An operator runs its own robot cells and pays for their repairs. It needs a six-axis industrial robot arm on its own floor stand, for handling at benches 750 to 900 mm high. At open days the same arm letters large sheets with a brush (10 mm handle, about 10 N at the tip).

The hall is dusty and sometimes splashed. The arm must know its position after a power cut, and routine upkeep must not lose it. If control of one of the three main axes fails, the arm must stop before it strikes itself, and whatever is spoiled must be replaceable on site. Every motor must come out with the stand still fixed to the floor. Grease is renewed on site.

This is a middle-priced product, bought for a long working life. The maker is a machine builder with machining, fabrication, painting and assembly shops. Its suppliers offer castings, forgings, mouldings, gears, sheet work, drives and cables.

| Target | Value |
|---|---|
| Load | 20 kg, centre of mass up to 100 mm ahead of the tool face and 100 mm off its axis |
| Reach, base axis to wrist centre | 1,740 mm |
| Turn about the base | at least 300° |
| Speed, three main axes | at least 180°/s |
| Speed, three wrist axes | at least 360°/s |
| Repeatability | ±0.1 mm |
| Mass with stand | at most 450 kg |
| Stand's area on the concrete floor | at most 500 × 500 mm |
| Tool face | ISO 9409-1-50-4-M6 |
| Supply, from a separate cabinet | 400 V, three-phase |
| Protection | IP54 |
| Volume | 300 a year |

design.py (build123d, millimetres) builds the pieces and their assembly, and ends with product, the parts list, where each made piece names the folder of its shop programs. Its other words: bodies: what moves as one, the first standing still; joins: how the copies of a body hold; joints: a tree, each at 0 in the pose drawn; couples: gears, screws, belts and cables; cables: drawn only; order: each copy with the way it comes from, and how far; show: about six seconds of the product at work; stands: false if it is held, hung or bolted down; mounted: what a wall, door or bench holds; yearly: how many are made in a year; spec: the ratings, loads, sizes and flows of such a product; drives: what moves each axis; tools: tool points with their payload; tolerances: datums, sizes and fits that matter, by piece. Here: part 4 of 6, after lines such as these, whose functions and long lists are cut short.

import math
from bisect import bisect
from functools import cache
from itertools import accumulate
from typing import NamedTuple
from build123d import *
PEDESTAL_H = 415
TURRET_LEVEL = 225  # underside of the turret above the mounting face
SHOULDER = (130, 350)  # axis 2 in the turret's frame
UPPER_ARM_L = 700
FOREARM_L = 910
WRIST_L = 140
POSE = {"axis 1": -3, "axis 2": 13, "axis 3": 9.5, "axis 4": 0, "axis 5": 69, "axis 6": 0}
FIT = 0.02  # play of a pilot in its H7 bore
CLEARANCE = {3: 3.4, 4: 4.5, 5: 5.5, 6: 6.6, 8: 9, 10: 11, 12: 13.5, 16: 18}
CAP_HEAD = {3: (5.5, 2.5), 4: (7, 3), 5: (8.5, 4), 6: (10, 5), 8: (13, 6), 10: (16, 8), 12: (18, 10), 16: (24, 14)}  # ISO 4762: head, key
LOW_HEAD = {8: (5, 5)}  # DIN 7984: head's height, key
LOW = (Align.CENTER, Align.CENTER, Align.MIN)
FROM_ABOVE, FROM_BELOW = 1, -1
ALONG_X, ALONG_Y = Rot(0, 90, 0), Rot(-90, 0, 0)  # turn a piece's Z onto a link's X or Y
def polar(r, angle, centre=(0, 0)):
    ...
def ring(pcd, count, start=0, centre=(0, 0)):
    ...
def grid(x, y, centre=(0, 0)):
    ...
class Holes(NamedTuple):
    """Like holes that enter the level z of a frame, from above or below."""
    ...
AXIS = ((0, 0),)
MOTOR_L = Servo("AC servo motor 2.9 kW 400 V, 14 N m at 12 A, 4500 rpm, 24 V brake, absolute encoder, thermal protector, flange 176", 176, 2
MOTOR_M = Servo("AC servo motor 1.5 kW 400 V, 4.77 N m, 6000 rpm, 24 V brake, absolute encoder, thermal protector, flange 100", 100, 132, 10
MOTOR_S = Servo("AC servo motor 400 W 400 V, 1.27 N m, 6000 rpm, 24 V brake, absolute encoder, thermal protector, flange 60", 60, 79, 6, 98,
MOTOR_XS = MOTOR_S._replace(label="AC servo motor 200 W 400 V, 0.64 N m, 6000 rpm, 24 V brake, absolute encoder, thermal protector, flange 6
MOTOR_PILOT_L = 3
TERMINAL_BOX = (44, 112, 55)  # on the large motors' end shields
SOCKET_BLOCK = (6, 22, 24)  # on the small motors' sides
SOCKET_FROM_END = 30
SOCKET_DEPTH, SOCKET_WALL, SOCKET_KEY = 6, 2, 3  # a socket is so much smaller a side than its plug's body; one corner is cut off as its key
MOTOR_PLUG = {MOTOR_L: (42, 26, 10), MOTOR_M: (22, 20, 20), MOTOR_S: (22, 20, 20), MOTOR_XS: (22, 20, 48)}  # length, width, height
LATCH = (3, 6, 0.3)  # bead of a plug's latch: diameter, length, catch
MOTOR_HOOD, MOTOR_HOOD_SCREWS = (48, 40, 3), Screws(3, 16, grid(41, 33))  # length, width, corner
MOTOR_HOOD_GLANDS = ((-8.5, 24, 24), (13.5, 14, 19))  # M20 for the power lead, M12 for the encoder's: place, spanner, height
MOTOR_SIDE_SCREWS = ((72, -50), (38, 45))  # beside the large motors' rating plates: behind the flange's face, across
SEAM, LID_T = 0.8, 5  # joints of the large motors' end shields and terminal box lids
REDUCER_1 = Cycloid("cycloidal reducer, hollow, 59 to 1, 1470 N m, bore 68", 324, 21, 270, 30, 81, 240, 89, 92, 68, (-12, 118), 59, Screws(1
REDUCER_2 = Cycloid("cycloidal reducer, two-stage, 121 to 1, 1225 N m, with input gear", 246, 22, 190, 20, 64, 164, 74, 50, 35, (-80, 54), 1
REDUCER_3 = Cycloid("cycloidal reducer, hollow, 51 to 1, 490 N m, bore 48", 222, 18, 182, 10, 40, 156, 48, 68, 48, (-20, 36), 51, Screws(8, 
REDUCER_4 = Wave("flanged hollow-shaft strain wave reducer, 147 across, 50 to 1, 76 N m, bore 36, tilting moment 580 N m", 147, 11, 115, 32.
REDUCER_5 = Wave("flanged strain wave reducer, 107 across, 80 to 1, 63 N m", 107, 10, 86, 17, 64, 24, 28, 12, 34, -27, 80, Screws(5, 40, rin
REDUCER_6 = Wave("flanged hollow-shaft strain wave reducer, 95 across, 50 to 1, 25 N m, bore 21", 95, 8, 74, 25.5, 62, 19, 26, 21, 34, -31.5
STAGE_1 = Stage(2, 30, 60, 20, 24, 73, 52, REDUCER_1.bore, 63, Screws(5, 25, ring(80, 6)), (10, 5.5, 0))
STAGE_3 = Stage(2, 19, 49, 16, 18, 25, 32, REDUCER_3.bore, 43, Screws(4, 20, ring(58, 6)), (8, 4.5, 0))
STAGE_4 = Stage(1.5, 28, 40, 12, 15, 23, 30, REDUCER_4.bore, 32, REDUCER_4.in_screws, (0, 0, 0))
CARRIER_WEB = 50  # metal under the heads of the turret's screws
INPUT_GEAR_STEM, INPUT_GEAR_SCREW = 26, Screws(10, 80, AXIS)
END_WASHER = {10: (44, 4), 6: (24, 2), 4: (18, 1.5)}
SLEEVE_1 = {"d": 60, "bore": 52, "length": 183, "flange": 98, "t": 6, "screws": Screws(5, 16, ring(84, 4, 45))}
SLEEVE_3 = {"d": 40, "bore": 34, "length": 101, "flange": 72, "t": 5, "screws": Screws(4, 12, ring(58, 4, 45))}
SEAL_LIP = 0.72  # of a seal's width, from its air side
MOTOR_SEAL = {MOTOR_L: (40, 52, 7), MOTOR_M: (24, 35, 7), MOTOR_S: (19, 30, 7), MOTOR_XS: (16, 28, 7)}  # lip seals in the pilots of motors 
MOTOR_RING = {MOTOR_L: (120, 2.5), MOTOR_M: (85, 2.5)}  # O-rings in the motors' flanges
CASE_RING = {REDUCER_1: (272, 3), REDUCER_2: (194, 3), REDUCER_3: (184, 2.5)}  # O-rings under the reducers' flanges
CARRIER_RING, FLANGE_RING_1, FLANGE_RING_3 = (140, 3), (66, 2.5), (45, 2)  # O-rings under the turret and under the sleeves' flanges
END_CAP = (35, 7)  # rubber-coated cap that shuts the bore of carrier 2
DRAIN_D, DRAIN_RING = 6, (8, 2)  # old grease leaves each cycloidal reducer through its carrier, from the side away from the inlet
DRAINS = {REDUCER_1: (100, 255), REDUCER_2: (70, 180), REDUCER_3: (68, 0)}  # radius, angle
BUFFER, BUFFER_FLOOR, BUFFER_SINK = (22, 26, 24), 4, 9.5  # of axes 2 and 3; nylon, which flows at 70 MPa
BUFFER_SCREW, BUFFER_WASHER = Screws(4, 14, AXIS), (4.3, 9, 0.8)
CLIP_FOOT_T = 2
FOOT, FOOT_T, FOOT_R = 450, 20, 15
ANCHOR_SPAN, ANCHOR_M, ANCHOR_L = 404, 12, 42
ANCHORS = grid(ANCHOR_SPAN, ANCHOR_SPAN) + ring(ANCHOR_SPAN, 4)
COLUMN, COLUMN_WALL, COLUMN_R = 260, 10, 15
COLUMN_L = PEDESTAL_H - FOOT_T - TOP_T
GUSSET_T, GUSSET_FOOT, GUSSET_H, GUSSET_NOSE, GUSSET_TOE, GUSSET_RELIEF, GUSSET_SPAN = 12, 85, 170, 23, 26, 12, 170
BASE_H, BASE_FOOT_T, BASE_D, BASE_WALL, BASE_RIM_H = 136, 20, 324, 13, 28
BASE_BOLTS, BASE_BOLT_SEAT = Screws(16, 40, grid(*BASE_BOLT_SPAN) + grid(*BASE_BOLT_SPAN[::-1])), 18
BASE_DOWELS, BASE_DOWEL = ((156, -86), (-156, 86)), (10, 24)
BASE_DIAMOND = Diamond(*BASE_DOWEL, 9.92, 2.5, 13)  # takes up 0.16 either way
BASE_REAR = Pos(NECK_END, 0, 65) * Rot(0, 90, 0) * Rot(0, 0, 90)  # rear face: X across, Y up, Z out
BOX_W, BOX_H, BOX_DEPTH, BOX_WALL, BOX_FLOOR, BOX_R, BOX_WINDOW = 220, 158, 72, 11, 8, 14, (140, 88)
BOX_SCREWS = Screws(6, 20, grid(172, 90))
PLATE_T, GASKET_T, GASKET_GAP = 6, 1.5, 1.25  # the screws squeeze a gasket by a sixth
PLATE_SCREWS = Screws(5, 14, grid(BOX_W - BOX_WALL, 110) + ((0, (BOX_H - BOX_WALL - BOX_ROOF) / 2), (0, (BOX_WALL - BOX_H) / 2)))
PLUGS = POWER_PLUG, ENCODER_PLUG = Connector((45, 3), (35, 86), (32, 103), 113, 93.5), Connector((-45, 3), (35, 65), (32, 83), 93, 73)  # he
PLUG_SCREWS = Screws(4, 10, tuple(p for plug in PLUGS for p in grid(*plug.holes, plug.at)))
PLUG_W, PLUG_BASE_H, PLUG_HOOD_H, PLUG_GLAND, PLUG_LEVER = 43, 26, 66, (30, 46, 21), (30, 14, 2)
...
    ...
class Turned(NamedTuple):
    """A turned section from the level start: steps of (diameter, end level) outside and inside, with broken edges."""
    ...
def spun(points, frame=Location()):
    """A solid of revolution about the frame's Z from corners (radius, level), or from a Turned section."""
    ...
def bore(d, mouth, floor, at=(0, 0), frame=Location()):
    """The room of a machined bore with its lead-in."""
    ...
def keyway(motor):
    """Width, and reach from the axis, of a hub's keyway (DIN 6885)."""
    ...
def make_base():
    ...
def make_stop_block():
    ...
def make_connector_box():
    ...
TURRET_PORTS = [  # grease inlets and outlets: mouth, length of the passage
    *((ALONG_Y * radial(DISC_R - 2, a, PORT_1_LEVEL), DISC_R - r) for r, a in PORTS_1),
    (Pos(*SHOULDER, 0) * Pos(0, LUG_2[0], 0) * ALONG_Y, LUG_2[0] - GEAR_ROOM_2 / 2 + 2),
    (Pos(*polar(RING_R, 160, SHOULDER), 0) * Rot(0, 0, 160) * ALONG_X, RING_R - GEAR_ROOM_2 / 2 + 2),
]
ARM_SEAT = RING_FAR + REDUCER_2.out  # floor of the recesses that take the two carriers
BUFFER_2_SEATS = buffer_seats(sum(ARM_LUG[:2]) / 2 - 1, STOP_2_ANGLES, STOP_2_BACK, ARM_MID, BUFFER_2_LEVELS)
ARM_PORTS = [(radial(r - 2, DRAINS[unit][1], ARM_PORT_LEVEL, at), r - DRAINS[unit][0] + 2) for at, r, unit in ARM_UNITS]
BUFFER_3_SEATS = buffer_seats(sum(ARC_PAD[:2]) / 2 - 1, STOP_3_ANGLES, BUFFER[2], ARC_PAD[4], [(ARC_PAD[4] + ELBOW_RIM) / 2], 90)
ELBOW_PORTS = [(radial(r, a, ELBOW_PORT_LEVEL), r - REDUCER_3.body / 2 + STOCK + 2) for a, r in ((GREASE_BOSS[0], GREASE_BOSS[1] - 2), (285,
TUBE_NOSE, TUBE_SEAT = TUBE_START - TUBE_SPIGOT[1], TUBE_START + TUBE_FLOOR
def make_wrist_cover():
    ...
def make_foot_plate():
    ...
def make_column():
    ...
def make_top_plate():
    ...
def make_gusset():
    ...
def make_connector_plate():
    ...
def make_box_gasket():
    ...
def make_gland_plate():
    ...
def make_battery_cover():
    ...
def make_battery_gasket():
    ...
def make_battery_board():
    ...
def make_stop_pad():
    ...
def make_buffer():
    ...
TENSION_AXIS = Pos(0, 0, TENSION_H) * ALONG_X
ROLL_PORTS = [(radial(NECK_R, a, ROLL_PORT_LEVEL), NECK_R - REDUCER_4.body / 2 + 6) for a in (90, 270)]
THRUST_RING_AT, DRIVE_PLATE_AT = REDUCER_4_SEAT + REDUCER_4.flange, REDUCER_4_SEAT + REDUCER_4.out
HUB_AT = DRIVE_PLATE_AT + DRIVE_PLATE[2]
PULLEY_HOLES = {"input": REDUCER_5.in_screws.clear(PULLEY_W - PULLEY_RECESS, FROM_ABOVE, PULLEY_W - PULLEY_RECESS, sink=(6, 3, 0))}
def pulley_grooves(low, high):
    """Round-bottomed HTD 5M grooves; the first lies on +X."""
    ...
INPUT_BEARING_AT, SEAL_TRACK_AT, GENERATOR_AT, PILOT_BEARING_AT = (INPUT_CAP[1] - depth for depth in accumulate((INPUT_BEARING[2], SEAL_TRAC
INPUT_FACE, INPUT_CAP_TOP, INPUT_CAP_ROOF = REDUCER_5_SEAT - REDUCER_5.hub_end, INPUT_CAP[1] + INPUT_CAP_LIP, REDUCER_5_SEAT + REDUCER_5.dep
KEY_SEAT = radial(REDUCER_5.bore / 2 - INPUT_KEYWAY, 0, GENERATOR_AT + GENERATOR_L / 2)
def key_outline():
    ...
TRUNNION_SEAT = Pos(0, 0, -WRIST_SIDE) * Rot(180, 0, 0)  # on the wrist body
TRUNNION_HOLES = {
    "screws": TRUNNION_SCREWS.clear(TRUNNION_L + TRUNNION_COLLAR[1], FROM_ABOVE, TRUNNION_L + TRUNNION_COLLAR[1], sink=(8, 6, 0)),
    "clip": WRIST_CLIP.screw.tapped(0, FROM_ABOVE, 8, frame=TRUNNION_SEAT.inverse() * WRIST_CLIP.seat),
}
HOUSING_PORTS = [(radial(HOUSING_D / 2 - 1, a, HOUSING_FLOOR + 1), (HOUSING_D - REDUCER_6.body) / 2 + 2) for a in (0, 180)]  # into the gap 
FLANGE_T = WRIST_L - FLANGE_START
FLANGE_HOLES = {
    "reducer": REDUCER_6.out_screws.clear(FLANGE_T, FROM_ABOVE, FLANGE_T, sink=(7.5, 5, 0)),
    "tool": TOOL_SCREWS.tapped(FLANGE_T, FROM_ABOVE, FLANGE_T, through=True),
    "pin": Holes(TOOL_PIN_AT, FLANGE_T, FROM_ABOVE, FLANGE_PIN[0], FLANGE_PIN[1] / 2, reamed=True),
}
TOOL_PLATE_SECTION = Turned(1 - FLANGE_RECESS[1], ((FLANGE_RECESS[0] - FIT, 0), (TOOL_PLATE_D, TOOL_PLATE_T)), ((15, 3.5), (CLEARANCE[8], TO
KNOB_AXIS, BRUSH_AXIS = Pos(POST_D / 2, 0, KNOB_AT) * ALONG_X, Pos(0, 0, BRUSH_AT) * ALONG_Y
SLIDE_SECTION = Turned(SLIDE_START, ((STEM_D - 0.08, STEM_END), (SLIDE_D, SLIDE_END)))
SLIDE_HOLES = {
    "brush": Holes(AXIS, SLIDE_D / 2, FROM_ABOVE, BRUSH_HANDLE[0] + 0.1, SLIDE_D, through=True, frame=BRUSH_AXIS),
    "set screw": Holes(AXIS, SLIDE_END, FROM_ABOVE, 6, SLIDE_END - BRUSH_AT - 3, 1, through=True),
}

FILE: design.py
def make_brush_slide():
    with BuildPart() as part:
        add(spun(SLIDE_SECTION))
        add(block((STEM_FLAT[0], STEM_D), (-STEM_D, STEM_D), STEM_FLAT[1:]), mode=Mode.SUBTRACT)
        drill(*SLIDE_HOLES.values())
    return part.part


# ================================================================ bought: motors
def ring_groove(size, z, way):
    """A face groove that squeezes an O-ring by a fifth."""
    inner, cord = size
    return spun(((inner / 2 - 0.1 * cord, z), (inner / 2 + 1.25 * cord, z), (inner / 2 + 1.25 * cord, z + way * 0.8 * cord), (inner / 2 - 0.1 * cord, z + way * 0.8 * cord)))


def motor_rooms(motor):
    """Diameter and levels of stator, brake and encoder."""
    brake = motor.body - motor.side / 4 - 3
    return (0.84 * motor.side, -motor.flange, -brake + 2), (0.66 * motor.side, -brake, -motor.body + 3), (0.8 * motor.cap, -motor.body - 1, -motor.body - min(20, motor.length - motor.body - 4))


def terminal_box(motor):
    """Where the cables enter: X, Y and Z ranges."""
    if motor is MOTOR_L:
        return (motor.side / 2 - TERMINAL_BOX[0], motor.side / 2), (-TERMINAL_BOX[1] / 2, TERMINAL_BOX[1] / 2), (-motor.body - TERMINAL_BOX[2], 5 - motor.body)
    middle = SOCKET_FROM_END - min(motor.length, motor.body + 16)
    return (motor.side / 2 - 2, motor.side / 2 + SOCKET_BLOCK[0]), (-SOCKET_BLOCK[1] / 2, SOCKET_BLOCK[1] / 2), (middle - SOCKET_BLOCK[2] / 2, middle + SOCKET_BLOCK[2] / 2)


def socket_seat(motor):
    """The mouth of a motor's socket: Z points out of it, and X the way that the cables leave an angled plug."""
    x, y, z = terminal_box(motor)
    if motor is MOTOR_L:
        return Pos(sum(x) / 2, y[0], sum(z) / 2) * Rot(90, 0, 90)
    return Pos(x[1], 0, sum(z) / 2) * ALONG_X * Rot(0, 0, 180 * (motor is MOTOR_M))


def socket_outline(motor, play=0):
    with BuildSketch() as sketch:
        Rectangle(*(size - 2 * SOCKET_WALL - 2 * play for size in MOTOR_PLUG[motor][:2]))
        chamfer(sketch.vertices().group_by(Axis.X)[-1].sort_by(Axis.Y)[-1], SOCKET_KEY)
    return sketch.face()


def latches(motor, play=0):
    """The beads on a plug's two latches, or their grooves in the socket."""
    side = MOTOR_PLUG[motor][1] / 2 - SOCKET_WALL + LATCH[2] - LATCH[0] / 2
    return [rod(LATCH[0] + play, -LATCH[1] / 2 - play, LATCH[1] / 2 + play, (SOCKET_DEPTH / 2, way * side), ALONG_X) for way in (1, -1)]


@cache
def motor_plug(motor):
    length, width, height = MOTOR_PLUG[motor]
    with BuildPart() as part:
        add(prism(oblong(length, width, 3), 0, height))
        fillet(part.edges().group_by(Axis.Z)[-1], 1.5)
        add([prism(socket_outline(motor, 0.05), 0, 0.2 - SOCKET_DEPTH), *latches(motor)])
    return part.part


@cache
def motor_hood():
    """The plug of a large motor, as it stands on its gasket."""
    top = GASKET_GAP + MOTOR_PLUG[MOTOR_L][2]
    with BuildPart() as part:
        add([prism(oblong(*MOTOR_HOOD), GASKET_GAP, top), prism(socket_outline(MOTOR_L, 0.05), GASKET_GAP, -SOCKET_DEPTH)])
        for x, across, height in MOTOR_HOOD_GLANDS:
            with Locations(Pos(x, 0, top) * Rot(0, 0, 30)):
                add([spun(Turned(-2, ((across - 1, height),), edge=2)), hexagon(across, 0, 4), hexagon(across, height / 3, 0.75 * height)])
        drill(MOTOR_HOOD_SCREWS.clear(top, FROM_ABOVE, top))
    return part.part


@cache
def motor_hood_gasket():
    with BuildPart() as part:
        with BuildSketch():
            RectangleRounded(*MOTOR_HOOD)
            add(socket_outline(MOTOR_L), mode=Mode.SUBTRACT)
        extrude(amount=GASKET_T)
        drill(MOTOR_HOOD_SCREWS.clear(GASKET_T, FROM_ABOVE, GASKET_T))
    return part.part


MOTOR_HOOD_HOLES = MOTOR_HOOD_SCREWS.tapped(0, FROM_ABOVE, 6, frame=socket_seat(MOTOR_L))


@cache
def motor_case(motor):
    side, notch = motor.side - 2, motor.screws.points[0][0] - CAP_HEAD[motor.screws.m][0] / 2 - motor.side / 40
    with BuildPart() as part:
        with BuildSketch():
            Rectangle(motor.side, motor.side)
            Circle(motor.corner / 2, mode=Mode.INTERSECT)
        extrude(amount=-motor.flange)
        with BuildSketch() as frame:  # with its corners let in for the screws
            Circle(side / 2 - 0.5)
            Rectangle(side, 2 * notch)
            Rectangle(2 * notch, side)
        extrude(amount=-motor.body)
        if motor is MOTOR_L:  # joint of the end shield
            add(prism(frame.face() - frame.face().scale(1 - 2 * SEAM / side), 3 * LID_T - motor.body, 3 * LID_T + SEAM - motor.body), mode=Mode.SUBTRACT)
        add(spun(Turned(-motor.length, ((motor.cap, -motor.body),), edge=motor.cap / 25)))
        add(spun(Turned(-1, ((motor.pilot - FIT, MOTOR_PILOT_L),))))
        x, y, z = terminal_box(motor)
        add(prism(oblong(x[1] - x[0], y[1] - y[0], 2, (sum(x) / 2, 0)), *z))
        if motor is MOTOR_L:
            add(prism(oblong(motor.cap + 2, motor.cap + 2, 10), -motor.body, -motor.length + 22))  # foot of the encoder's cap
            add([rod(9, -motor.body, -motor.body - 3, at) for at in ring(motor.side - 28, 4, 45)[1:3]])  # tie screws
            add(block((side / 2, side / 2 + 0.6), (-27, 27), (-95, -35)))  # rating plate
            add([rod(6, 22 - motor.length, 19 - motor.length, at) for at in grid(motor.cap - 14, motor.cap - 14)])  # screws of the encoder's cap
            lid = [oblong(x[1] - x[0] + more, y[1] - y[0] + more, 2, (sum(x) / 2, 0)) for more in (SEAM, -2 * SEAM)]
            add(prism(lid[0] - lid[1], z[0] + LID_T, z[0] + LID_T + SEAM), mode=Mode.SUBTRACT)
            add([rod(6, z[0], z[0] - 2, at) for at in grid(TERMINAL_BOX[0] - 12, TERMINAL_BOX[1] - 12, (sum(x) / 2, 0))])  # screws of the lid
            add([rod(8, side / 2, side / 2 + 2, at, ALONG_X) for at in MOTOR_SIDE_SCREWS])
            drill(MOTOR_HOOD_HOLES)
        else:
            add([socket_seat(motor) * groove for groove in latches(motor, 0.1)], mode=Mode.SUBTRACT)
        add(prism(socket_outline(motor), 0, -SOCKET_DEPTH, frame=socket_seat(motor)), mode=Mode.SUBTRACT)
        if motor in MOTOR_RING:
            add(ring_groove(MOTOR_RING[motor], 0, -1), mode=Mode.SUBTRACT)
        if motor in MOTOR_SEAL:
            add(bore(MOTOR_SEAL[motor][1], MOTOR_PILOT_L, MOTOR_PILOT_L - MOTOR_SEAL[motor][2]), mode=Mode.SUBTRACT)
        add([rod(*room) for room in motor_rooms(motor)], mode=Mode.SUBTRACT)
        add(rod(motor.shaft + 5.2, motor_rooms(motor)[2][2], MOTOR_PILOT_L), mode=Mode.SUBTRACT)
        drill(motor.screws.clear(0, FROM_ABOVE, motor.flange - 0.5))
    return part.part


@cache
def motor_insert(motor, which):
    """Stator (0), brake (1) or encoder (2), each a ring round the rotor."""
    d, high, low = motor_rooms(motor)[which]
    with BuildPart() as part:
        add(rod(d, low, high))
        add(rod(motor.shaft + 5.2 if which else motor.side / 2 + 1, low, high), mode=Mode.SUBTRACT)
    return part.part


@cache
def motor_rotor(motor):
    (_, high, low), _, (_, _, end) = motor_rooms(motor)
    width, height = motor.key
    with BuildPart() as part:
        add(spun(Turned(end + 1, ((motor.shaft + 5, low + 4), (motor.side / 2, high - 4), (motor.shaft + 5, motor.shoulder), (motor.shaft - 0.01, motor.shaft_l)))))
        length = motor.shaft_l - motor.shoulder - 4
        add(prism(oblong(length, width - 0.02, width / 2 - 0.1, (-motor.shoulder - 2 - length / 2, 0)), motor.shaft / 2 - 2, motor.shaft / 2 + height, frame=ALONG_X))  # parallel key
        drill(motor_thread(motor))
    return part.part


def motor_thread(motor):
    return motor.end_screw.tapped(motor.shaft_l, FROM_ABOVE, 2.6 * motor.end_screw.m)


# ================================================================ bought: reducers
def main_bearings(unit):
    """Bore, outside and width of a cycloidal unit's angular contact bearings, and their levels."""
    width = (unit.top + unit.depth) / 4
    return (unit.carrier + 0.4, (unit.carrier + unit.body) / 2 + 4, width), (2 - unit.depth, unit.top - 2 - width)


@cache
def cycloid_case(unit):
    (_, outside, width), levels = main_bearings(unit)
    with BuildPart() as part:
        add(spun(Turned(-unit.depth, ((unit.body - FIT, 0), (unit.od, unit.flange), (unit.body, unit.top)), ((unit.carrier + 1, unit.top),), 1)))
        add([ring_groove(CASE_RING[unit], 0, 1), *(rod(outside, z, z + width) for z in levels)], mode=Mode.SUBTRACT)
        drill(unit.case_screws.clear(unit.flange, FROM_ABOVE, unit.flange))
    return part.part


@cache
def cycloid_bearing(unit):
    (inside, outside, width), _ = main_bearings(unit)
    with BuildPart() as part:
        add(spun(Turned(0, ((outside, width),), ((inside, width),))))
    return part.part


def eccentrics(unit, play=0):
    """The room of the two eccentric bearings on a hollow input, which also keep it in its carrier."""
    return rod(unit.shaft + 14 + 2 * play, 2 - play, unit.flange + 4 + play)


def carrier_holes(unit):
    """The turret's screws pass through carrier 1; the others are tapped and reamed. A cable sleeve hangs on each hollow one."""
    if unit is REDUCER_1:
        return [unit.out_screws.clear(-unit.depth, FROM_BELOW, unit.depth + unit.out, sink=(20, unit.depth + unit.out - CARRIER_WEB, 0)), SLEEVE_1["screws"].tapped(-unit.depth, FROM_BELOW, 12)]
    dowels = Holes(CARRIER_DOWELS, unit.out, FROM_ABOVE, CARRIER_DOWEL.d, CARRIER_DOWEL.length / 2, reamed=True)
    return [unit.out_screws.tapped(unit.out, FROM_ABOVE, 2 * unit.out_screws.m), dowels] + [SLEEVE_3["screws"].tapped(unit.out, FROM_ABOVE, 8)] * (unit is REDUCER_3)


CARRIER_GROOVES = {REDUCER_1: ((CARRIER_RING, REDUCER_1.out, -1), (FLANGE_RING_1, -REDUCER_1.depth, 1)), REDUCER_3: ((FLANGE_RING_3, REDUCER_3.out, -1),)}


@cache
def cycloid_carrier(unit):
    low, high = unit.shaft_ends
    inner = {REDUCER_1: ((SLEEVE_1["d"] + 1, low - 0.5), (unit.shaft + 0.4, unit.out)), REDUCER_2: ((unit.shaft + 0.4, 0), (INPUT_GEAR_STEM + 0.4, unit.out - END_CAP[1]), (END_CAP[0], unit.out)), REDUCER_3: ((unit.shaft + 0.4, high + 0.5), (SLEEVE_3["d"], unit.out))}[unit]
    (_, _, width), levels = main_bearings(unit)
    (r, angle), far = DRAINS[unit], levels[unit is not REDUCER_1] + width / 2
    with BuildPart() as part:
        add(spun(Turned(-unit.depth, ((unit.carrier - FIT, unit.out),), inner, 1)))
        if unit is not REDUCER_2:
            add([eccentrics(unit, 0.2), *(ring_groove(*groove) for groove in CARRIER_GROOVES[unit])], mode=Mode.SUBTRACT)
        add([rod(DRAIN_D, far - DRAIN_D, unit.out, polar(r, angle)), rod(DRAIN_D - 1, 0, unit.carrier / 2 - r, frame=radial(r, angle, far))], mode=Mode.SUBTRACT)  # grease way from the far bearing
        drill(*carrier_holes(unit))
    return part.part


def input_holes(unit):
    if unit is REDUCER_1:
        return STAGE_1.screws.tapped(unit.shaft_ends[1], FROM_ABOVE, 12)
    if unit is REDUCER_3:
        return STAGE_3.screws.tapped(unit.shaft_ends[0], FROM_BELOW, 10)
    return unit.in_screws.tapped(unit.hub_end, FROM_BELOW, 1.6 * unit.in_screws.m)


@cache
def cycloid_input(unit):
    low, high = unit.shaft_ends
    with BuildPart() as part:
        if unit is REDUCER_2:  # input gear: a keyed sleeve on the motor's shaft, with a stem that reaches the spur gears
            width, reach = keyway(MOTOR_L)
            socket = low + MOTOR_L.shaft_l - MOTOR_L.shoulder + 1
            add(spun(Turned(low, ((unit.shaft, -0.5), (INPUT_GEAR_STEM, high)), ((unit.bore, socket), (CLEARANCE[10], high)))))
            add(block((0, reach), (-width / 2, width / 2), (low, socket)), mode=Mode.SUBTRACT)
        else:
            add([spun(Turned(low, ((unit.shaft, high),))), eccentrics(unit)])
            add(bore(unit.bore, high, (low + high) / 2) + bore(unit.bore, low, (low + high) / 2 + 1), mode=Mode.SUBTRACT)
            drill(input_holes(unit))
    return part.part


@cache
def wave_housing(unit):
    top = unit.out - 4
    with BuildPart() as part:
        add(spun(Turned(-unit.depth, ((unit.body - FIT, 0), (unit.od, unit.flange), (unit.body - FIT, top)), ((unit.shaft + 0.4, 2), (unit.output + 0.4, top)), 0.8)))
        if unit is REDUCER_5:
            add(rod(GENERATOR_ROOM[0], -unit.depth, GENERATOR_ROOM[1] - unit.depth), mode=Mode.SUBTRACT)
        drill(unit.case_screws.clear(unit.flange, FROM_ABOVE, unit.flange))
    return part.part


def output_holes(unit):
    return unit.out_screws.tapped(unit.out, FROM_ABOVE, 1.6 * unit.out_screws.m)


@cache
def wave_output(unit):
    inner = ((unit.shaft + 0.4, REDUCER_5_SEAT - GENERATOR_AT), (PILOT_BEARING[1], unit.out)) if unit is REDUCER_5 else ((unit.shaft + 0.4, unit.out),)
    with BuildPart() as part:
        add(spun(Turned(2.3, ((unit.output - FIT, unit.out),), inner)))
        drill(output_holes(unit))
    return part.part


@cache
def wave_input(unit):
    with BuildPart() as part:
        add(spun(Turned(unit.hub_end, ((unit.hub - FIT, -unit.depth - 0.4), (unit.shaft, unit.out - 1)), ((unit.bore, unit.out - 1),), 0.3)))
        drill(input_holes(unit))
    return part.part


def make_wave_generator():
    """The loose input of reducer 5, at its levels in the fork."""
    _, width, height = INPUT_KEY
    with BuildPart() as part:
        add(spun(Turned(GENERATOR_AT, ((SEAL_TRACK[1], GENERATOR_AT + 1), (REDUCER_5.shaft, SEAL_TRACK_AT)), ((REDUCER_5.bore, SEAL_TRACK_AT),), 0.3)))
        add(block((-GENERATOR_L, GENERATOR_L), (-width / 2, width / 2), (0, height + 0.3), KEY_SEAT), mode=Mode.SUBTRACT)
    return part.part


def make_input_key():
    with BuildPart() as part:
        extrude(key_outline(), amount=INPUT_KEY[2])
    return part.part


def make_circlip():
    inside, outside, t = CIRCLIP
    with BuildPart() as part:
        add(spun(Turned(0, ((outside, t),), ((inside, t),), 0)))
        add(block((0, outside), (-3, 3), (0, t)), mode=Mode.SUBTRACT)
    return part.part


# ================================================================ bought: belt drive, bearing, seals, fittings
def make_belt():
    """Endless round two like pulleys at x = 0 and behind it."""
    r, run = PULLEY_PD / 2, -MOTOR_5_AT[0]

    def along(s, h):
        s, flip = s % (run + math.pi * r), -1 if s % (2 * run + 2 * math.pi * r) >= run + math.pi * r else 1
        x, y = (s - run / 2, r + h) if s < run else polar(r + h, 90 - math.degrees((s - run) / r), (run / 2, 0))
        return (flip * x - run / 2, flip * y)

    half = [(u, -BELT_LAND - depth) for u, depth in BELT_TOOTH]
    with BuildPart() as part:
        add(prism(stadium(r + BELT_BACK, run), -BELT_W / 2, BELT_W / 2))
        teeth = [along((k + 1) * BELT_PITCH + u, h) for k in range(BELT_TEETH) for u, h in [(-u, h) for u, h in half[::-1]] + half]
        add(Solid.extrude(Face(Wire.make_polygon([(x, y, -BELT_W) for x, y in teeth])), (0, 0, 2 * BELT_W)), mode=Mode.SUBTRACT)
    return part.part


MOTOR_PULLEY = Turned(0, ((36, 8), (62, 9.5), (PULLEY_OD, 20.5), (62, 22)), ((MOTOR_S.shaft, 22),), 0.3)
PULLEY_SET_SCREW = Holes(AXIS, 18, FROM_ABOVE, 5, 18 - keyway(MOTOR_S)[1] + 0.5, 0.8, through=True, frame=Pos(0, 0, 4.5) * ALONG_X)


def make_motor_pulley():
    width, reach = keyway(MOTOR_S)
    with BuildPart() as part:
        add(spun(MOTOR_PULLEY))
        add([*pulley_grooves(MOTOR_PULLEY.outer[1][1], MOTOR_PULLEY.outer[2][1]), block((0, reach), (-width / 2, width / 2), (0, 22))], mode=Mode.SUBTRACT)
        drill(PULLEY_SET_SCREW)
    return part.part


@cache
def plain_ring(inside, outside, height, edge=0.3):
    with BuildPart() as part:
        add(spun(Turned(0, ((outside, height),), ((inside, height),), edge)))
    return part.part


@cache
def shaft_seal(size):
    """The air side lies on z = 0."""
    r, outer, width = size[0] / 2, size[1] / 2, size[2]
    heel, back = r + 0.2 * width, r + 0.35 * width
    with BuildPart() as part:
        add(spun(((heel, 0), (outer, 0), (outer, width - 0.5), (outer - 0.5, width), (outer - 1.5, width), (outer - 1.5, 1.5), (back, 1.5), (back, 0.95 * width), (heel, 0.95 * width), (r, SEAL_LIP * width), (heel, 1.5))))
    return part.part


def motor_seal(motor):
    """A shaft seal in a motor's pilot, with its lip toward the grease."""
    return Pos(0, 0, MOTOR_PILOT_L - MOTOR_SEAL[motor][2]) * shaft_seal(MOTOR_SEAL[motor])


@cache
def o_ring(size):
    with BuildPart() as part:
        Torus((size[0] + size[1]) / 2, size[1] / 2)
    return part.part


def bearing_ring(size, outer):
    """One ring of a small ball bearing; the balls are counted with the outer one."""
    inside, outside, width = size
    between = inside + 0.32 * (outside - inside)
    return plain_ring(between + 0.4, outside, width) if outer else plain_ring(inside, between, width, 0)


def wrist_bearing(outer):
    inside, outside, width = BEARING_5
    middle = (inside + outside) / 2
    with BuildPart() as part:
        add(plain_ring(middle + 0.4, outside, width) if outer else plain_ring(inside, middle - 0.4, width))
        with Locations((0, 0, width / 2)):
            Torus(middle / 2, width / 4 + 0.05 * outer, mode=Mode.SUBTRACT if outer else Mode.ADD)
    return part.part


def forearm_bearing(outer):
    (inside, outside, width), (circle, roller) = BEARING_4, BEARING_4_ROLLERS
    r, z, reach = circle / 2, width / 2, roller / math.sqrt(2) + 0.05 * outer
    with BuildPart() as part:
        add(plain_ring(circle + 0.5, outside, width, 0.6) if outer else plain_ring(inside, circle - 0.5, width, 0.6))
        add(spun(((r - reach, z), (r, z - reach), (r + reach, z), (r, z + reach))), mode=Mode.SUBTRACT if outer else Mode.ADD)
    return part.part


def grooved_ring(size, z, way):
    """An O-ring in its face groove."""
    return Pos(0, 0, z + way * 0.4 * size[1]) * o_ring(size)


def make_end_cap():
    """The closed side lies on z = 0."""
    d, width = END_CAP
    with BuildPart() as part:
        add(spun(Turned(0, ((d, width),), ((0, 1.5), (d - 3, width)), 0.3)))
    return part.part


@cache
def p_clip(clip):
    loop = Pos(0, clip.offset, clip.height) * ALONG_X
    with BuildPart() as part:
        add(prism(oblong(clip.width, clip.offset + clip.tail, 3, (0, (clip.offset - clip.tail) / 2)), 0, CLIP_FOOT_T))
        add(rod(2 * clip.height - 0.4, -clip.width / 2, clip.width / 2, frame=loop))
        add(rod(clip.d, -clip.width, clip.width, frame=loop), mode=Mode.SUBTRACT)
        drill(clip.screw.clear(CLIP_FOOT_T, FROM_ABOVE, CLIP_FOOT_T))
    return part.part


def hexagon(across, low, high):
    with BuildSketch() as sketch:
        RegularPolygon(across / 2, 6, major_radius=False)
    return prism(sketch.face(), low, high)


@cache
def cap_screw(m, length, low):
    head, (height, key) = CAP_HEAD[m][0], LOW_HEAD[m] if low else (m, CAP_HEAD[m][1])
    tip = min(0.12 * m, 0.6)
    with BuildPart() as part:
        add(spun(((0, -length), (m / 2 - tip, -length), (m / 2, tip - length), (m / 2, 0), (head / 2, 0), (head / 2, 0.9 * height), (head / 2 - 0.09 * m, height), (0, height))))
        add(hexagon(key, 0.45 * height, height), mode=Mode.SUBTRACT)
    return part.part


@cache
def set_screw(m, length):
    with BuildPart() as part:
        add(spun(((0, -length), (m / 2 - 0.6, -length), (m / 2, 0.6 - length), (m / 2, 0), (0, 0))))
        add(hexagon(m / 2, -0.5 * m, 0), mode=Mode.SUBTRACT)
    return part.part


@cache
def nut(m, across, height):
    with BuildPart() as part:
        add(hexagon(across, 0, height))
        add(spun(Turned(0, ((across * 1.16, height),), ((m, height),), 0)._replace(edge=0.08 * across)), mode=Mode.INTERSECT)
    return part.part


@cache
def dowel(d, length):
    with BuildPart() as part:
        add(spun(Turned(0, ((d, length),), edge=d / 10)))
    return part.part


@cache
def diamond_pin(pin):
    """The shank stands on z = 0, and the lands lie on Y between flanks of 30 degrees."""
    shank, slope = pin.length / 2, math.tan(math.radians(30))
    tip = math.sqrt(pin.head ** 2 - pin.land ** 2) / 2 + pin.land / 2 / slope
    with BuildPart() as part:
        add(spun(Turned(0, ((pin.d, shank), (pin.head, pin.length)), edge=pin.d / 10)))
        with BuildSketch(Plane.XY.offset(shank)):
            Circle(pin.d)
            Polygon((tip * slope, 0), (0, tip), (-tip * slope, 0), (0, -tip), align=None, mode=Mode.SUBTRACT)
        extrude(amount=pin.length - shank, mode=Mode.SUBTRACT)
    return part.part


STOP_DOWEL_HOLE = STOP_DOWEL_THREAD.tapped(STOP_DOWEL[1], FROM_ABOVE, STOP_DOWEL_THREAD.length)


def make_stop_dowel():
    with BuildPart() as part:
        add(dowel(*STOP_DOWEL))
        drill(STOP_DOWEL_HOLE)
    return part.part


@cache
def lock_washer(m):
    inside, outside, t = LOCK_WASHER[m]
    with BuildPart() as part:
        add(plain_ring(inside, outside, t, 0))
        add(block((-outside, 0), (-t / 4, t / 4), (0, t)), mode=Mode.SUBTRACT)
    return part.part


@cache
def ring_terminal(size):
    barrel = Pos(0, 0, size.barrel / 2 + 0.1) * ALONG_X
    with BuildPart() as part:
        with BuildSketch():
            Circle(size.width / 2)
            add(oblong(size.start + 2, 0.7 * size.barrel, at=(size.start / 2 + 1, 0)))
            Circle(size.hole / 2, mode=Mode.SUBTRACT)
        extrude(amount=size.t)
        add(rod(size.barrel, size.start, size.end, frame=barrel))
    return part.part


def make_gland():
    thread, _, hole, across, height = GLAND
    with BuildPart() as part:
        add(spun(Turned(-GLAND_THREAD_L, ((thread, 0), (across - 4, 12), (across - 2, height)), edge=1.5)))
        add([hexagon(across, 0, 6), hexagon(across, 12, height - 5)])
        add([rod(hole, -GLAND_THREAD_L, height), rod(*GLAND_INSERT)], mode=Mode.SUBTRACT)
    return part.part


@cache
def lock_nut():
    with BuildPart() as part:
        add(hexagon(GLAND[3], 0, GLAND_NUT_T))
        add(rod(GLAND[0], 0, GLAND_NUT_T), mode=Mode.SUBTRACT)
    return part.part


def gland_insert(places):
    with BuildPart() as part:
        add(rod(*GLAND_INSERT))
        add([rod(LEAD_D[lead], *GLAND_INSERT[1:], at) for lead, at in places.items()], mode=Mode.SUBTRACT)
    return part.part


def make_eye_bolt():
    with BuildPart() as part:
        add(spun(((0, -30), (9.4, -30), (10, -29.4), (10, 0), (20, 0), (20, 5), (13, 14), (0, 14))))
        with Locations(Pos(0, 0, 35) * Rot(0, 90, 0)):
            Torus(28, 8)
    return part.part


def plug_base(plug):
    """Bulkhead housing with its insert and two locking levers."""
    reach, width, t = PLUG_LEVER
    with BuildPart() as part:
        add([prism(oblong(PLUG_W, plug.base, 4), 0, 4), prism(oblong(PLUG_W - 0.4, plug.hood - 1, 5), 0, PLUG_BASE_H), prism(oblong(*(size - 2 for size in plug.cutout), 2), -14, 0)])
        for side in (ALONG_X, Rot(0, 0, 180) * ALONG_X):
            for y in (plug.hood / 2 - width, width - plug.hood / 2):
                add(prism(oblong(reach, width, 5, (-PLUG_BASE_H, y)), PLUG_W / 2 + 0.2, PLUG_W / 2 + t, frame=side))
                add(rod(width / 2, PLUG_W / 2 - 1, PLUG_W / 2 + 2 * t, (reach / 4 - PLUG_BASE_H, y), side))  # pivot
        add(prism(oblong(*(size - 6 for size in plug.cutout), 2), PLUG_BASE_H - 12, PLUG_BASE_H), mode=Mode.SUBTRACT)
        drill(PLUG_SCREWS._replace(points=grid(*plug.holes)).clear(4, FROM_ABOVE, 4))
    return part.part


def plug_hood(plug):
    height = PLUG_HOOD_H
    with BuildPart() as part:
        add(prism(oblong(PLUG_W, plug.hood, 6), 0, height, 2))
        fillet(part.edges().group_by(Axis.Z)[-1], 3)
        add(prism(oblong(*(size - 6 for size in plug.cutout), 2), -11, 0))
        across, reach, _ = PLUG_GLAND
        add([rod(across - 4, height, height + reach), hexagon(across, height, height + 8), hexagon(across, height + reach - 24, height + reach - 6)])
    return part.part


def make_thumb_screw():
    with BuildPart() as part:
        add(spun(Turned(-8, ((6, 0), (12, 7), (24, 12)))))
        with Locations((0, 0, 7)):
            with PolarLocations(12.6, 18):
                Cylinder(1.2, 5, align=LOW, mode=Mode.SUBTRACT)
    return part.part


def make_brush_handle():
    with BuildPart() as part:
        add(spun(Turned(BRUSH_HANDLE[1], ((BRUSH_HANDLE[0], BRUSH_HANDLE[2]),))))
    return part.part


def make_brush_ferrule():
    with BuildPart() as part:
        add(spun(((0, BRUSH_FERRULE[0][1]), *BRUSH_FERRULE, (0, BRUSH_FERRULE[-1][1]))))
    return part.part


def make_brush_tuft():
    with BuildPart() as part:
        with BuildSketch(Plane.XZ):
            with BuildLine():
                Spline(*BRUSH_TUFT)
                Polyline(BRUSH_TUFT[-1], (0, BRUSH_TUFT[-1][1]), (0, BRUSH_TUFT[0][1]), BRUSH_TUFT[0])
            make_face()
        revolve(axis=Axis.Z)
    return part.part


FLIP = Rot(180, 0, 0)
BASE = Pos(0, 0, PEDESTAL_H)
BOX = BASE * BASE_REAR
PANEL = BOX * Pos(0, 0, BOX_DEPTH + GASKET_GAP)
BOX_LID = BOX * BOX_TOP

TURRET = BASE * Pos(0, 0, TURRET_LEVEL) * Rot(0, 0, POSE["axis 1"]) * Plane(origin=(0, 0, 0), x_dir=(-1, 0, 0), z_dir=(0, 1, 0)).location
DISC = TURRET * ALONG_Y
RING = TURRET * Pos(*SHOULDER, 0)
ARM = RING * Rot(0, 0, 90 - POSE["axis 2"])
HEAD = ARM * Pos(UPPER_ARM_L, 0, 0)
ELBOW = HEAD * Rot(0, 0, -90 - POSE["axis 3"])
ROLL = ELBOW * NECK
TUBE = ROLL * Rot(0, 0, POSE["axis 4"])
FORK = TUBE * ALONG_X.inverse() * Pos(FOREARM_L, 0, 0)
WRIST = FORK * Rot(0, 0, -POSE["axis 5"])
NOSE = WRIST * ALONG_X
HAND = NOSE * Rot(0, 0, POSE["axis 6"])
TOOL = HAND * Pos(0, 0, WRIST_L)

CASE_1 = BASE * Pos(0, 0, BASE_H)
CARRIER_1 = DISC * Pos(0, 0, -REDUCER_1.out)
WHEEL_1 = CARRIER_1 * Pos(0, 0, REDUCER_1.shaft_ends[1])
MOTOR_1 = DISC * Pos(*MOTOR_1_AT, MOTOR_1_PAD) * FLIP * Rot(0, 0, -90)
ROTOR_1 = MOTOR_1 * Rot(0, 0, 90 + 180 / STAGE_1.pinion)
CASE_2 = RING * Pos(0, 0, RING_FAR)
CARRIER_2 = ARM * Pos(0, 0, RING_FAR)
MOTOR_2 = RING * Pos(0, 0, MOTOR_2_SEAT)
CASE_3 = ELBOW * Pos(0, 0, REDUCER_3_SEAT)
CARRIER_3 = HEAD * Pos(0, 0, REDUCER_3_SEAT)
WHEEL_3 = CASE_3 * Pos(0, 0, REDUCER_3.shaft_ends[0]) * FLIP
MOTOR_3 = ELBOW * Pos(*MOTOR_3_AT, BULKHEAD[0]) * Rot(0, 0, -90)
ROTOR_3 = MOTOR_3 * Rot(0, 0, 90)
CABLE_TUBE_FOOT, CLIP_PLATE = ELBOW * Pos(0, 0, BULKHEAD[0]), ELBOW * CLIP_PLATE_SEAT
CASE_4 = ROLL * Pos(0, 0, REDUCER_4_SEAT)
WHEEL_4 = CASE_4 * Pos(0, 0, REDUCER_4.hub_end) * FLIP
MOTOR_4 = ROLL * Pos(*MOTOR_4_AT, MOTOR_4_SEAT) * Rot(0, 0, -90)
ROTOR_4 = MOTOR_4 * Rot(0, 0, 90 + 180 / STAGE_4.pinion)
CASE_5 = FORK * Pos(0, 0, REDUCER_5_SEAT) * FLIP
PULLEY_5 = FORK * Pos(0, 0, INPUT_FACE)
PLATE_5 = FORK * Pos(*MOTOR_5_AT, MOTOR_5_SEAT)
MOTOR_5 = PLATE_5 * Rot(0, 0, 180)
BLOCK_5 = FORK * Pos(*TENSION_AT, MOTOR_5_SEAT)
TENSIONER = BLOCK_5 * TENSION_AXIS
TRUNNION = WRIST * TRUNNION_SEAT
CASE_6 = NOSE * Pos(0, 0, REDUCER_6_SEAT)
MOTOR_6 = NOSE * Pos(0, 0, WRIST_FACE)
HUB_6 = CASE_6 * Pos(0, 0, REDUCER_6.hub_end)
FLANGE = HAND * Pos(0, 0, FLANGE_START)
BRUSH = TOOL * BRUSH_AXIS
GLAND_PLATES = (TURRET * Pos(*GLAND_NEAR) * FLIP, TURRET * Pos(*GLAND_FAR))
GLANDS = (*(plate * Pos(0, 0, GLAND_PLATE_T) * Rot(0, 0, a) for plate, a in zip(GLAND_PLATES, (0, 270))), ARM * Pos(0, 0, ARM_FAR + ARM_COVER_T) * Rot(0, 0, -20))
SOCKETS = {axis + 1: frame * socket_seat(motor) for axis, (frame, motor) in enumerate(((MOTOR_1, MOTOR_L), (MOTOR_2, MOTOR_L), (MOTOR_3, MOTOR_M), (MOTOR_4, MOTOR_S), (MOTOR_5, MOTOR_S), (MOTOR_6, MOTOR_XS)))}
WRIST_COVERS = (FORK * Pos(0, 0, FORK_SIDE), FORK * Pos(0, 0, -FORK_SIDE) * FLIP)
PINIONS = ((ROTOR_1, STAGE_1, MOTOR_L), (ROTOR_3, STAGE_3, MOTOR_M), (ROTOR_4, STAGE_4, MOTOR_S))
PINION_1, PINION_3, PINION_4 = (rotor * Pos(0, 0, motor.shoulder) for rotor, _, motor in PINIONS)
END_1, END_3, END_4 = (rotor * Pos(0, 0, motor.shoulder + stage.pinion_l) for rotor, stage, motor in PINIONS)
PORTS = [frame * mouth for frame, mouths in ((TURRET, TURRET_PORTS), (ELBOW, ELBOW_PORTS), (ROLL, ROLL_PORTS), (ARM, ARM_PORTS), (NOSE, HOUSING_PORTS)) for mouth, _ in mouths]
STOP = CASE_1 * Rot(90, 0, 0)
STUD = PANEL * Pos(*EARTH_SCREW.points[0], PLATE_T) * Rot(0, 0, -90)
STUD_TERMINAL, STUD_WASHER, STUD_LOCK_WASHER, STUD_NUT = (STUD * Pos(0, 0, z) for z in accumulate((EARTH_NUT[2], EARTH_TERMINAL.t, EARTH_WASHER[2], LOCK_WASHER[6][2])))
PANEL_BONDS = {axis: PANEL * Pos(*at, 0) * FLIP * Rot(0, 0, 90) for axis, at in zip((axis for axis, kind in LEAD_D if kind == EARTH), BOND_SCREWS.points)}
TURRET_EARTH = TURRET * Pos(*GLAND_NEAR[:2], TURRET_EARTH_BOSS[1]) * FLIP * Rot(0, 0, 160)
ARM_EARTH = ARM * Pos(*ARM_BOSSES[1], ARM_BOSS[1]) * Rot(0, 0, 210)
BONDS, BOND_STACK = (*PANEL_BONDS.values(), TURRET_EARTH, ARM_EARTH), BOND_TERMINAL.t + LOCK_WASHER[5][2]
BUFFERS = [ARM * seat for seat in BUFFER_2_SEATS] + [ELBOW * seat for seat in BUFFER_3_SEATS]
CLIPS = {name: (clip, frame * clip.seat) for name, clip, frame in (
    ("Earth", EARTH_CLIP, PANEL), ("Base", BASE_CLIP, BASE), ("Shoulder", SHOULDER_CLIP, ARM), ("Arm", ARM_CLIP, ARM), ("Elbow", ELBOW_CLIP, ELBOW), ("Branch", BRANCH_CLIP, ELBOW),
    ("Spiral", SPIRAL_CLIP, ELBOW), ("Fork", FORK_CLIP, FORK), ("Coil", COIL_CLIP, FORK), ("Wrist", WRIST_CLIP, WRIST))}

# Each set of screws: its size and pattern, then the frames, level and side that its heads seat on.
SCREWS = {
    "Base bolt": (BASE_BOLTS, [BASE], BASE_BOLT_SEAT + 3, FROM_ABOVE),
    "Reducer 1 screw": (REDUCER_1.case_screws, [CASE_1], REDUCER_1.flange, FROM_ABOVE),
    "Stop screw": (STOP_SCREWS, [CASE_1], STOP_SCREW_SEAT, FROM_ABOVE),
    "Near pad screw": (STOP_PAD_SCREWS, [STOP], STOP_BLOCK_W / 2 + STOP_PAD_T + STOP_PAD_WASHER[2], FROM_ABOVE),
    "Far pad screw": (STOP_PAD_SCREWS, [STOP], -STOP_BLOCK_W / 2 - STOP_PAD_T - STOP_PAD_WASHER[2], FROM_BELOW),
    "Buffer screw": (BUFFER_SCREW, BUFFERS, BUFFER_FLOOR + BUFFER_WASHER[2], FROM_ABOVE),
    "Box screw": (BOX_SCREWS, [BOX], BOX_FLOOR, FROM_ABOVE),
    "Plate screw": (PLATE_SCREWS, [PANEL], PLATE_T, FROM_ABOVE),
    "Plug screw": (PLUG_SCREWS, [PANEL], PLATE_T + 4, FROM_ABOVE),
    "Earth screw": (EARTH_SCREW, [PANEL], 0, FROM_BELOW),
    "Bonding screw": (BOND_SCREWS, [PANEL], -BOND_STACK, FROM_BELOW),
    "Board screw": (BOARD_SCREWS, [BOX_LID], SPACER[1] + BOARD_T, FROM_ABOVE),
    "Battery cover screw": (BATTERY_COVER_SCREWS, [BOX_LID], GASKET_GAP + BATTERY_COVER[2] - BATTERY_SINK, FROM_ABOVE),
    "Turret screw": (REDUCER_1.out_screws, [DISC], -CARRIER_WEB, FROM_BELOW),
    "Sleeve 1 screw": (SLEEVE_1["screws"], [CARRIER_1], -REDUCER_1.depth - SLEEVE_1["t"], FROM_BELOW),
    "Gear 1 screw": (STAGE_1.screws, [WHEEL_1], STAGE_1.face - STAGE_1.sink[1], FROM_ABOVE),
    "Pinion 1 screw": (MOTOR_L.end_screw, [END_1], END_WASHER[10][1], FROM_ABOVE),
    "Large motor screw": (MOTOR_L.screws, [MOTOR_1, MOTOR_2], -MOTOR_L.flange, FROM_BELOW),
    "Motor plug screw": (MOTOR_HOOD_SCREWS, [SOCKETS[1], SOCKETS[2]], GASKET_GAP + MOTOR_PLUG[MOTOR_L][2], FROM_ABOVE),
    "Turret earth screw": (LINK_EARTH_SCREW, [TURRET_EARTH], BOND_STACK, FROM_ABOVE),
    "Reducer 2 screw": (REDUCER_2.case_screws, [CASE_2], REDUCER_2.flange, FROM_ABOVE),
    "Input gear screw": (INPUT_GEAR_SCREW, [CASE_2], REDUCER_2.shaft_ends[1], FROM_ABOVE),
    "Gland plate screw": (GLAND_SCREWS, GLAND_PLATES, GLAND_PLATE_T, FROM_ABOVE),
    "Shoulder screw": (REDUCER_2.out_screws, [ARM], ARM_FLOOR, FROM_ABOVE),
    "Elbow screw": (REDUCER_3.out_screws, [HEAD], ARM_FLOOR, FROM_ABOVE),
    "Arm cover screw": (ARM_COVER_SCREWS, [ARM, HEAD], ARM_FAR + ARM_COVER_T, FROM_ABOVE),
    "Arm earth screw": (LINK_EARTH_SCREW, [ARM_EARTH], BOND_STACK, FROM_ABOVE),
    "Sleeve 3 screw": (SLEEVE_3["screws"], [HEAD], ARM_SEAT + SLEEVE_3["t"], FROM_ABOVE),
    "Reducer 3 screw": (REDUCER_3.case_screws, [CASE_3], REDUCER_3.flange, FROM_ABOVE),
    "Gear 3 screw": (STAGE_3.screws, [WHEEL_3], STAGE_3.face - STAGE_3.sink[1], FROM_ABOVE),
    "Pinion 3 screw": (MOTOR_M.end_screw, [END_3], END_WASHER[6][1], FROM_ABOVE),
    "Motor 3 screw": (MOTOR_M.screws, [MOTOR_3], -MOTOR_M.flange, FROM_BELOW),
    "Cable tube screw": (CABLE_TUBE["screws"], [CABLE_TUBE_FOOT], -CABLE_TUBE["t"], FROM_BELOW),
    "Clip plate screw": (CLIP_PLATE_SCREWS, [CLIP_PLATE], CLIP_PLATE_T, FROM_ABOVE),
    "Dome screw": (DOME_SCREWS, [ELBOW * SPLIT], DOME_SEAT, FROM_ABOVE),
    "Roll housing screw": (ROLL_SCREWS, [ROLL], ROLL_SCREW_SEAT, FROM_ABOVE),
    "Small motor screw": (MOTOR_S.screws, [MOTOR_4, MOTOR_5, MOTOR_6], -MOTOR_S.flange, FROM_BELOW),
    "Pinion 4 screw": (MOTOR_S.end_screw, [END_4], END_WASHER[4][1], FROM_ABOVE),
    "Gear 4 screw": (STAGE_4.screws, [WHEEL_4], STAGE_4.face, FROM_ABOVE),
    "Reducer 4 screw": (REDUCER_4.case_screws, [CASE_4], REDUCER_4.flange + THRUST_RING[1], FROM_ABOVE),
    "Drive plate screw": (DRIVE_PLATE_SCREWS, [TUBE], DRIVE_PLATE_AT, FROM_BELOW),
    "Bearing housing screw": (BELL_SCREWS, [ROLL], ROLL_STEP - BELL_SINK[1], FROM_ABOVE),
    "Seal carrier screw": (REDUCER_4.out_screws, [TUBE], HUB_AT + SEAL_CARRIER_T, FROM_ABOVE),
    "Tube screw": (TUBE_SCREWS, [TUBE], TUBE_SEAT, FROM_ABOVE),
    "Collar screw": (COLLAR_SCREWS, [TUBE], TUBE_END - COLLAR_T, FROM_BELOW),
    "Reducer 5 screw": (REDUCER_5.case_screws, [FORK], INPUT_CAP[1], FROM_ABOVE),
    "Input shaft screw": (INPUT_SCREW, [FORK], PILOT_BEARING_AT - INPUT_WASHER[2], FROM_BELOW),
    "Wrist screw": (REDUCER_5.out_screws, [WRIST], WRIST_INNER, FROM_BELOW),
    "Pulley screw": (REDUCER_5.in_screws, [PULLEY_5], PULLEY_W - PULLEY_RECESS - PULLEY_HOLES["input"].sink[1], FROM_ABOVE),
    "Motor plate screw": (MOTOR_PLATE_SCREWS, [PLATE_5], MOTOR_PLATE[2] + 1, FROM_ABOVE),
    "Tension block screw": (TENSION_BLOCK_SCREWS, [BLOCK_5], TENSION_BLOCK[2], FROM_ABOVE),
    "Tension screw": (TENSION_SCREW, [TENSIONER], MOTOR_5_AT[0] + MOTOR_PLATE[0] / 2 - TENSION_AT[0] + TENSION_SCREW.length, FROM_ABOVE),
    "Trunnion screw": (TRUNNION_SCREWS, [TRUNNION], TRUNNION_L + TRUNNION_COLLAR[1] - TRUNNION_HOLES["screws"].sink[1], FROM_ABOVE),
    "Wrist cover screw": (COVER_SCREWS, WRIST_COVERS, COVER_SEAT, FROM_ABOVE),
    "Flange housing screw": (HOUSING_SCREWS, [NOSE], HOUSING_SCREW_SEAT, FROM_ABOVE),
    "Drive hub screw": (REDUCER_6.in_screws, [HUB_6], -DRIVE_HUB_T, FROM_BELOW),
    "Reducer 6 screw": (REDUCER_6.case_screws, [CASE_6], REDUCER_6.flange, FROM_ABOVE),
    "Flange screw": (REDUCER_6.out_screws, [FLANGE], FLANGE_T - FLANGE_HOLES["reducer"].sink[1], FROM_ABOVE),
    "Tool screw": (TOOL_SCREWS, [TOOL], TOOL_PLATE_T, FROM_ABOVE),
    "Post screw": (POST_SCREW, [TOOL], TOOL_PLATE_SECTION.inner[0][1], FROM_BELOW),
    **{f"{name} clip screw": (clip.screw, [seat], CLIP_FOOT_T, FROM_ABOVE) for name, (clip, seat) in CLIPS.items()},
}


def screws(name):
    size, frames, z, way = SCREWS[name]
    return [place * cap_screw(size.m, size.length, size.low) for frame in frames for place in size.seated(frame, z, way)]


def at_points(frame, points, z, piece):
    return [frame * Pos(x, y, z) * piece for x, y in points]


def second_pin(points, z, way, pin):
    """A diamond pin in the second of two holes that enter the level z, with its lands square to the line between them."""
    (u, v), (x, y) = points
    return Pos(x, y, z) * Rot(0, 0, math.degrees(math.atan2(y - v, x - u))) * Rot(90 - 90 * way, 0, 0) * Pos(0, 0, -pin.length / 2) * diamond_pin(pin)


if __name__ == "__main__":
    gusset, stop_pad, gland_plate, wrist_cover = make_gusset(), make_stop_pad(), make_gland_plate(), make_wrist_cover()
    gland, arm_insert, buffer = make_gland(), gland_insert(IN_ARM_GLAND), make_buffer()
    assembly = Compound(children=[
        # pedestal
        Location() * make_foot_plate(),  # Foot plate-1
        Pos(0, 0, FOOT_T) * make_column(),  # Column-1
        Pos(0, 0, FOOT_T + COLUMN_L) * make_top_plate(),  # Top plate-1
        *[Rot(0, 0, a) * Pos(COLUMN / 2, (way * GUSSET_SPAN + GUSSET_T) / 2, FOOT_T) * Rot(90, 0, 0) * gusset for a in range(0, 360, 90) for way in (1, -1)],  # Gusset
        *at_points(Location(), ANCHORS, 0, dowel(ANCHOR_M, ANCHOR_L)),  # Anchor
        *at_points(Location(), ANCHORS, FOOT_T, plain_ring(13, 24, 2.5, 0)),  # Anchor washer
        *at_points(Location(), ANCHORS, FOOT_T + 2.5, nut(ANCHOR_M, 18, 10.8)),  # Anchor nut
        # base
        BASE * make_base(),  # Base-1
        BASE * Pos(*BASE_DOWELS[0], -BASE_DOWEL[1] / 2) * dowel(*BASE_DOWEL),  # Base dowel-1
        BASE * second_pin(BASE_DOWELS, 0, FROM_ABOVE, BASE_DIAMOND),  # Base diamond pin-1
        *at_points(BASE, BASE_BOLTS.points, BASE_BOLT_SEAT, plain_ring(17, 30, 3, 0)),  # Base washer
        *screws("Base bolt"),  # Base bolt
        BASE * BASE_CLIP.seat * p_clip(BASE_CLIP),  # Base clip-1
        *screws("Base clip screw"),  # Base clip screw
        STOP * make_stop_block(),  # Stop block-1
        *at_points(CASE_1, STOP_DOWELS, -STOP_DOWEL[1] / 2, make_stop_dowel()),  # Stop dowel
        *[STOP * Pos(0, 0, z) * stop_pad for z in (-STOP_BLOCK_W / 2 - STOP_PAD_T, STOP_BLOCK_W / 2)],  # Stop pad
        *[washer for z in (STOP_BLOCK_W / 2 + STOP_PAD_T, -STOP_BLOCK_W / 2 - STOP_PAD_T - STOP_PAD_WASHER[2]) for washer in at_points(STOP, STOP_PAD_SCREWS.points, z, plain_ring(*STOP_PAD_WASHER, 0))],  # Pad washer
        *screws("Near pad screw"),  # Near pad screw
        *screws("Far pad screw"),  # Far pad screw
        *screws("Stop screw"),  # Stop screw
        BOX * make_connector_box(),  # Connector box-1
        *screws("Box screw"),  # Box screw
        BOX * Pos(0, 0, BOX_DEPTH + (GASKET_GAP - GASKET_T) / 2) * make_box_gasket(),  # Box gasket-1
        PANEL * make_connector_plate(),  # Connector plate-1
        *screws("Plate screw"),  # Plate screw
        PANEL * Pos(*ENCODER_PLUG.at, PLATE_T) * plug_base(ENCODER_PLUG),  # Plug base-1
        PANEL * Pos(*POWER_PLUG.at, PLATE_T) * plug_base(POWER_PLUG),  # Power plug base-1
        PANEL * Pos(*ENCODER_PLUG.at, PLATE_T + PLUG_BASE_H) * plug_hood(ENCODER_PLUG),  # Plug hood-1
        PANEL * Pos(*POWER_PLUG.at, PLATE_T + PLUG_BASE_H) * plug_hood(POWER_PLUG),  # Power plug hood-1
        *screws("Plug screw"),  # Plug screw
        *screws("Earth screw"),  # Earth screw
        *[place * nut(*EARTH_NUT) for place in (STUD, STUD_NUT)],  # Earth nut
        STUD_TERMINAL * ring_terminal(EARTH_TERMINAL),  # Earth terminal-1
        STUD_WASHER * plain_ring(*EARTH_WASHER, 0),  # Earth washer-1

        STUD_LOCK_WASHER * lock_washer(EARTH_SCREW.m),  # Earth lock washer-1
        *[place * ring_terminal(BOND_TERMINAL) for place in BONDS],  # Bonding terminal
        *[place * Pos(0, 0, BOND_TERMINAL.t) * lock_washer(BOND_SCREWS.m) for place in BONDS],  # Bonding lock washer
        *screws("Bonding screw"),  # Bonding screw
        PANEL * EARTH_CLIP.seat * p_clip(EARTH_CLIP),  # Earth clip-1
        *screws("Earth clip screw"),  # Earth clip screw
        *at_points(BOX_LID, BOARD_SCREWS.points, 0, plain_ring(3.2, *SPACER, 0)),  # Board spacer
        BOX_LID * Pos(0, 0, SPACER[1]) * make_battery_board(),  # Battery board-1
        *screws("Board screw"),  # Board screw
        BOX_LID * Pos(0, 0, (GASKET_GAP - GASKET_T) / 2) * make_battery_gasket(),  # Battery gasket-1
        BOX_LID * Pos(0, 0, GASKET_GAP) * make_battery_cover(),  # Battery cover-1
        *screws("Battery cover screw"),  # Battery cover screw
        # axis 1
        CASE_1 * cycloid_case(REDUCER_1),  # Reducer 1 case-1
        *[CASE_1 * Pos(0, 0, z) * cycloid_bearing(REDUCER_1) for z in main_bearings(REDUCER_1)[1]],  # Reducer 1 bearing
        CARRIER_1 * cycloid_carrier(REDUCER_1),  # Reducer 1 carrier-1
        CARRIER_1 * cycloid_input(REDUCER_1),  # Reducer 1 input-1
        CASE_1 * grooved_ring(CASE_RING[REDUCER_1], 0, 1),  # Reducer 1 ring-1
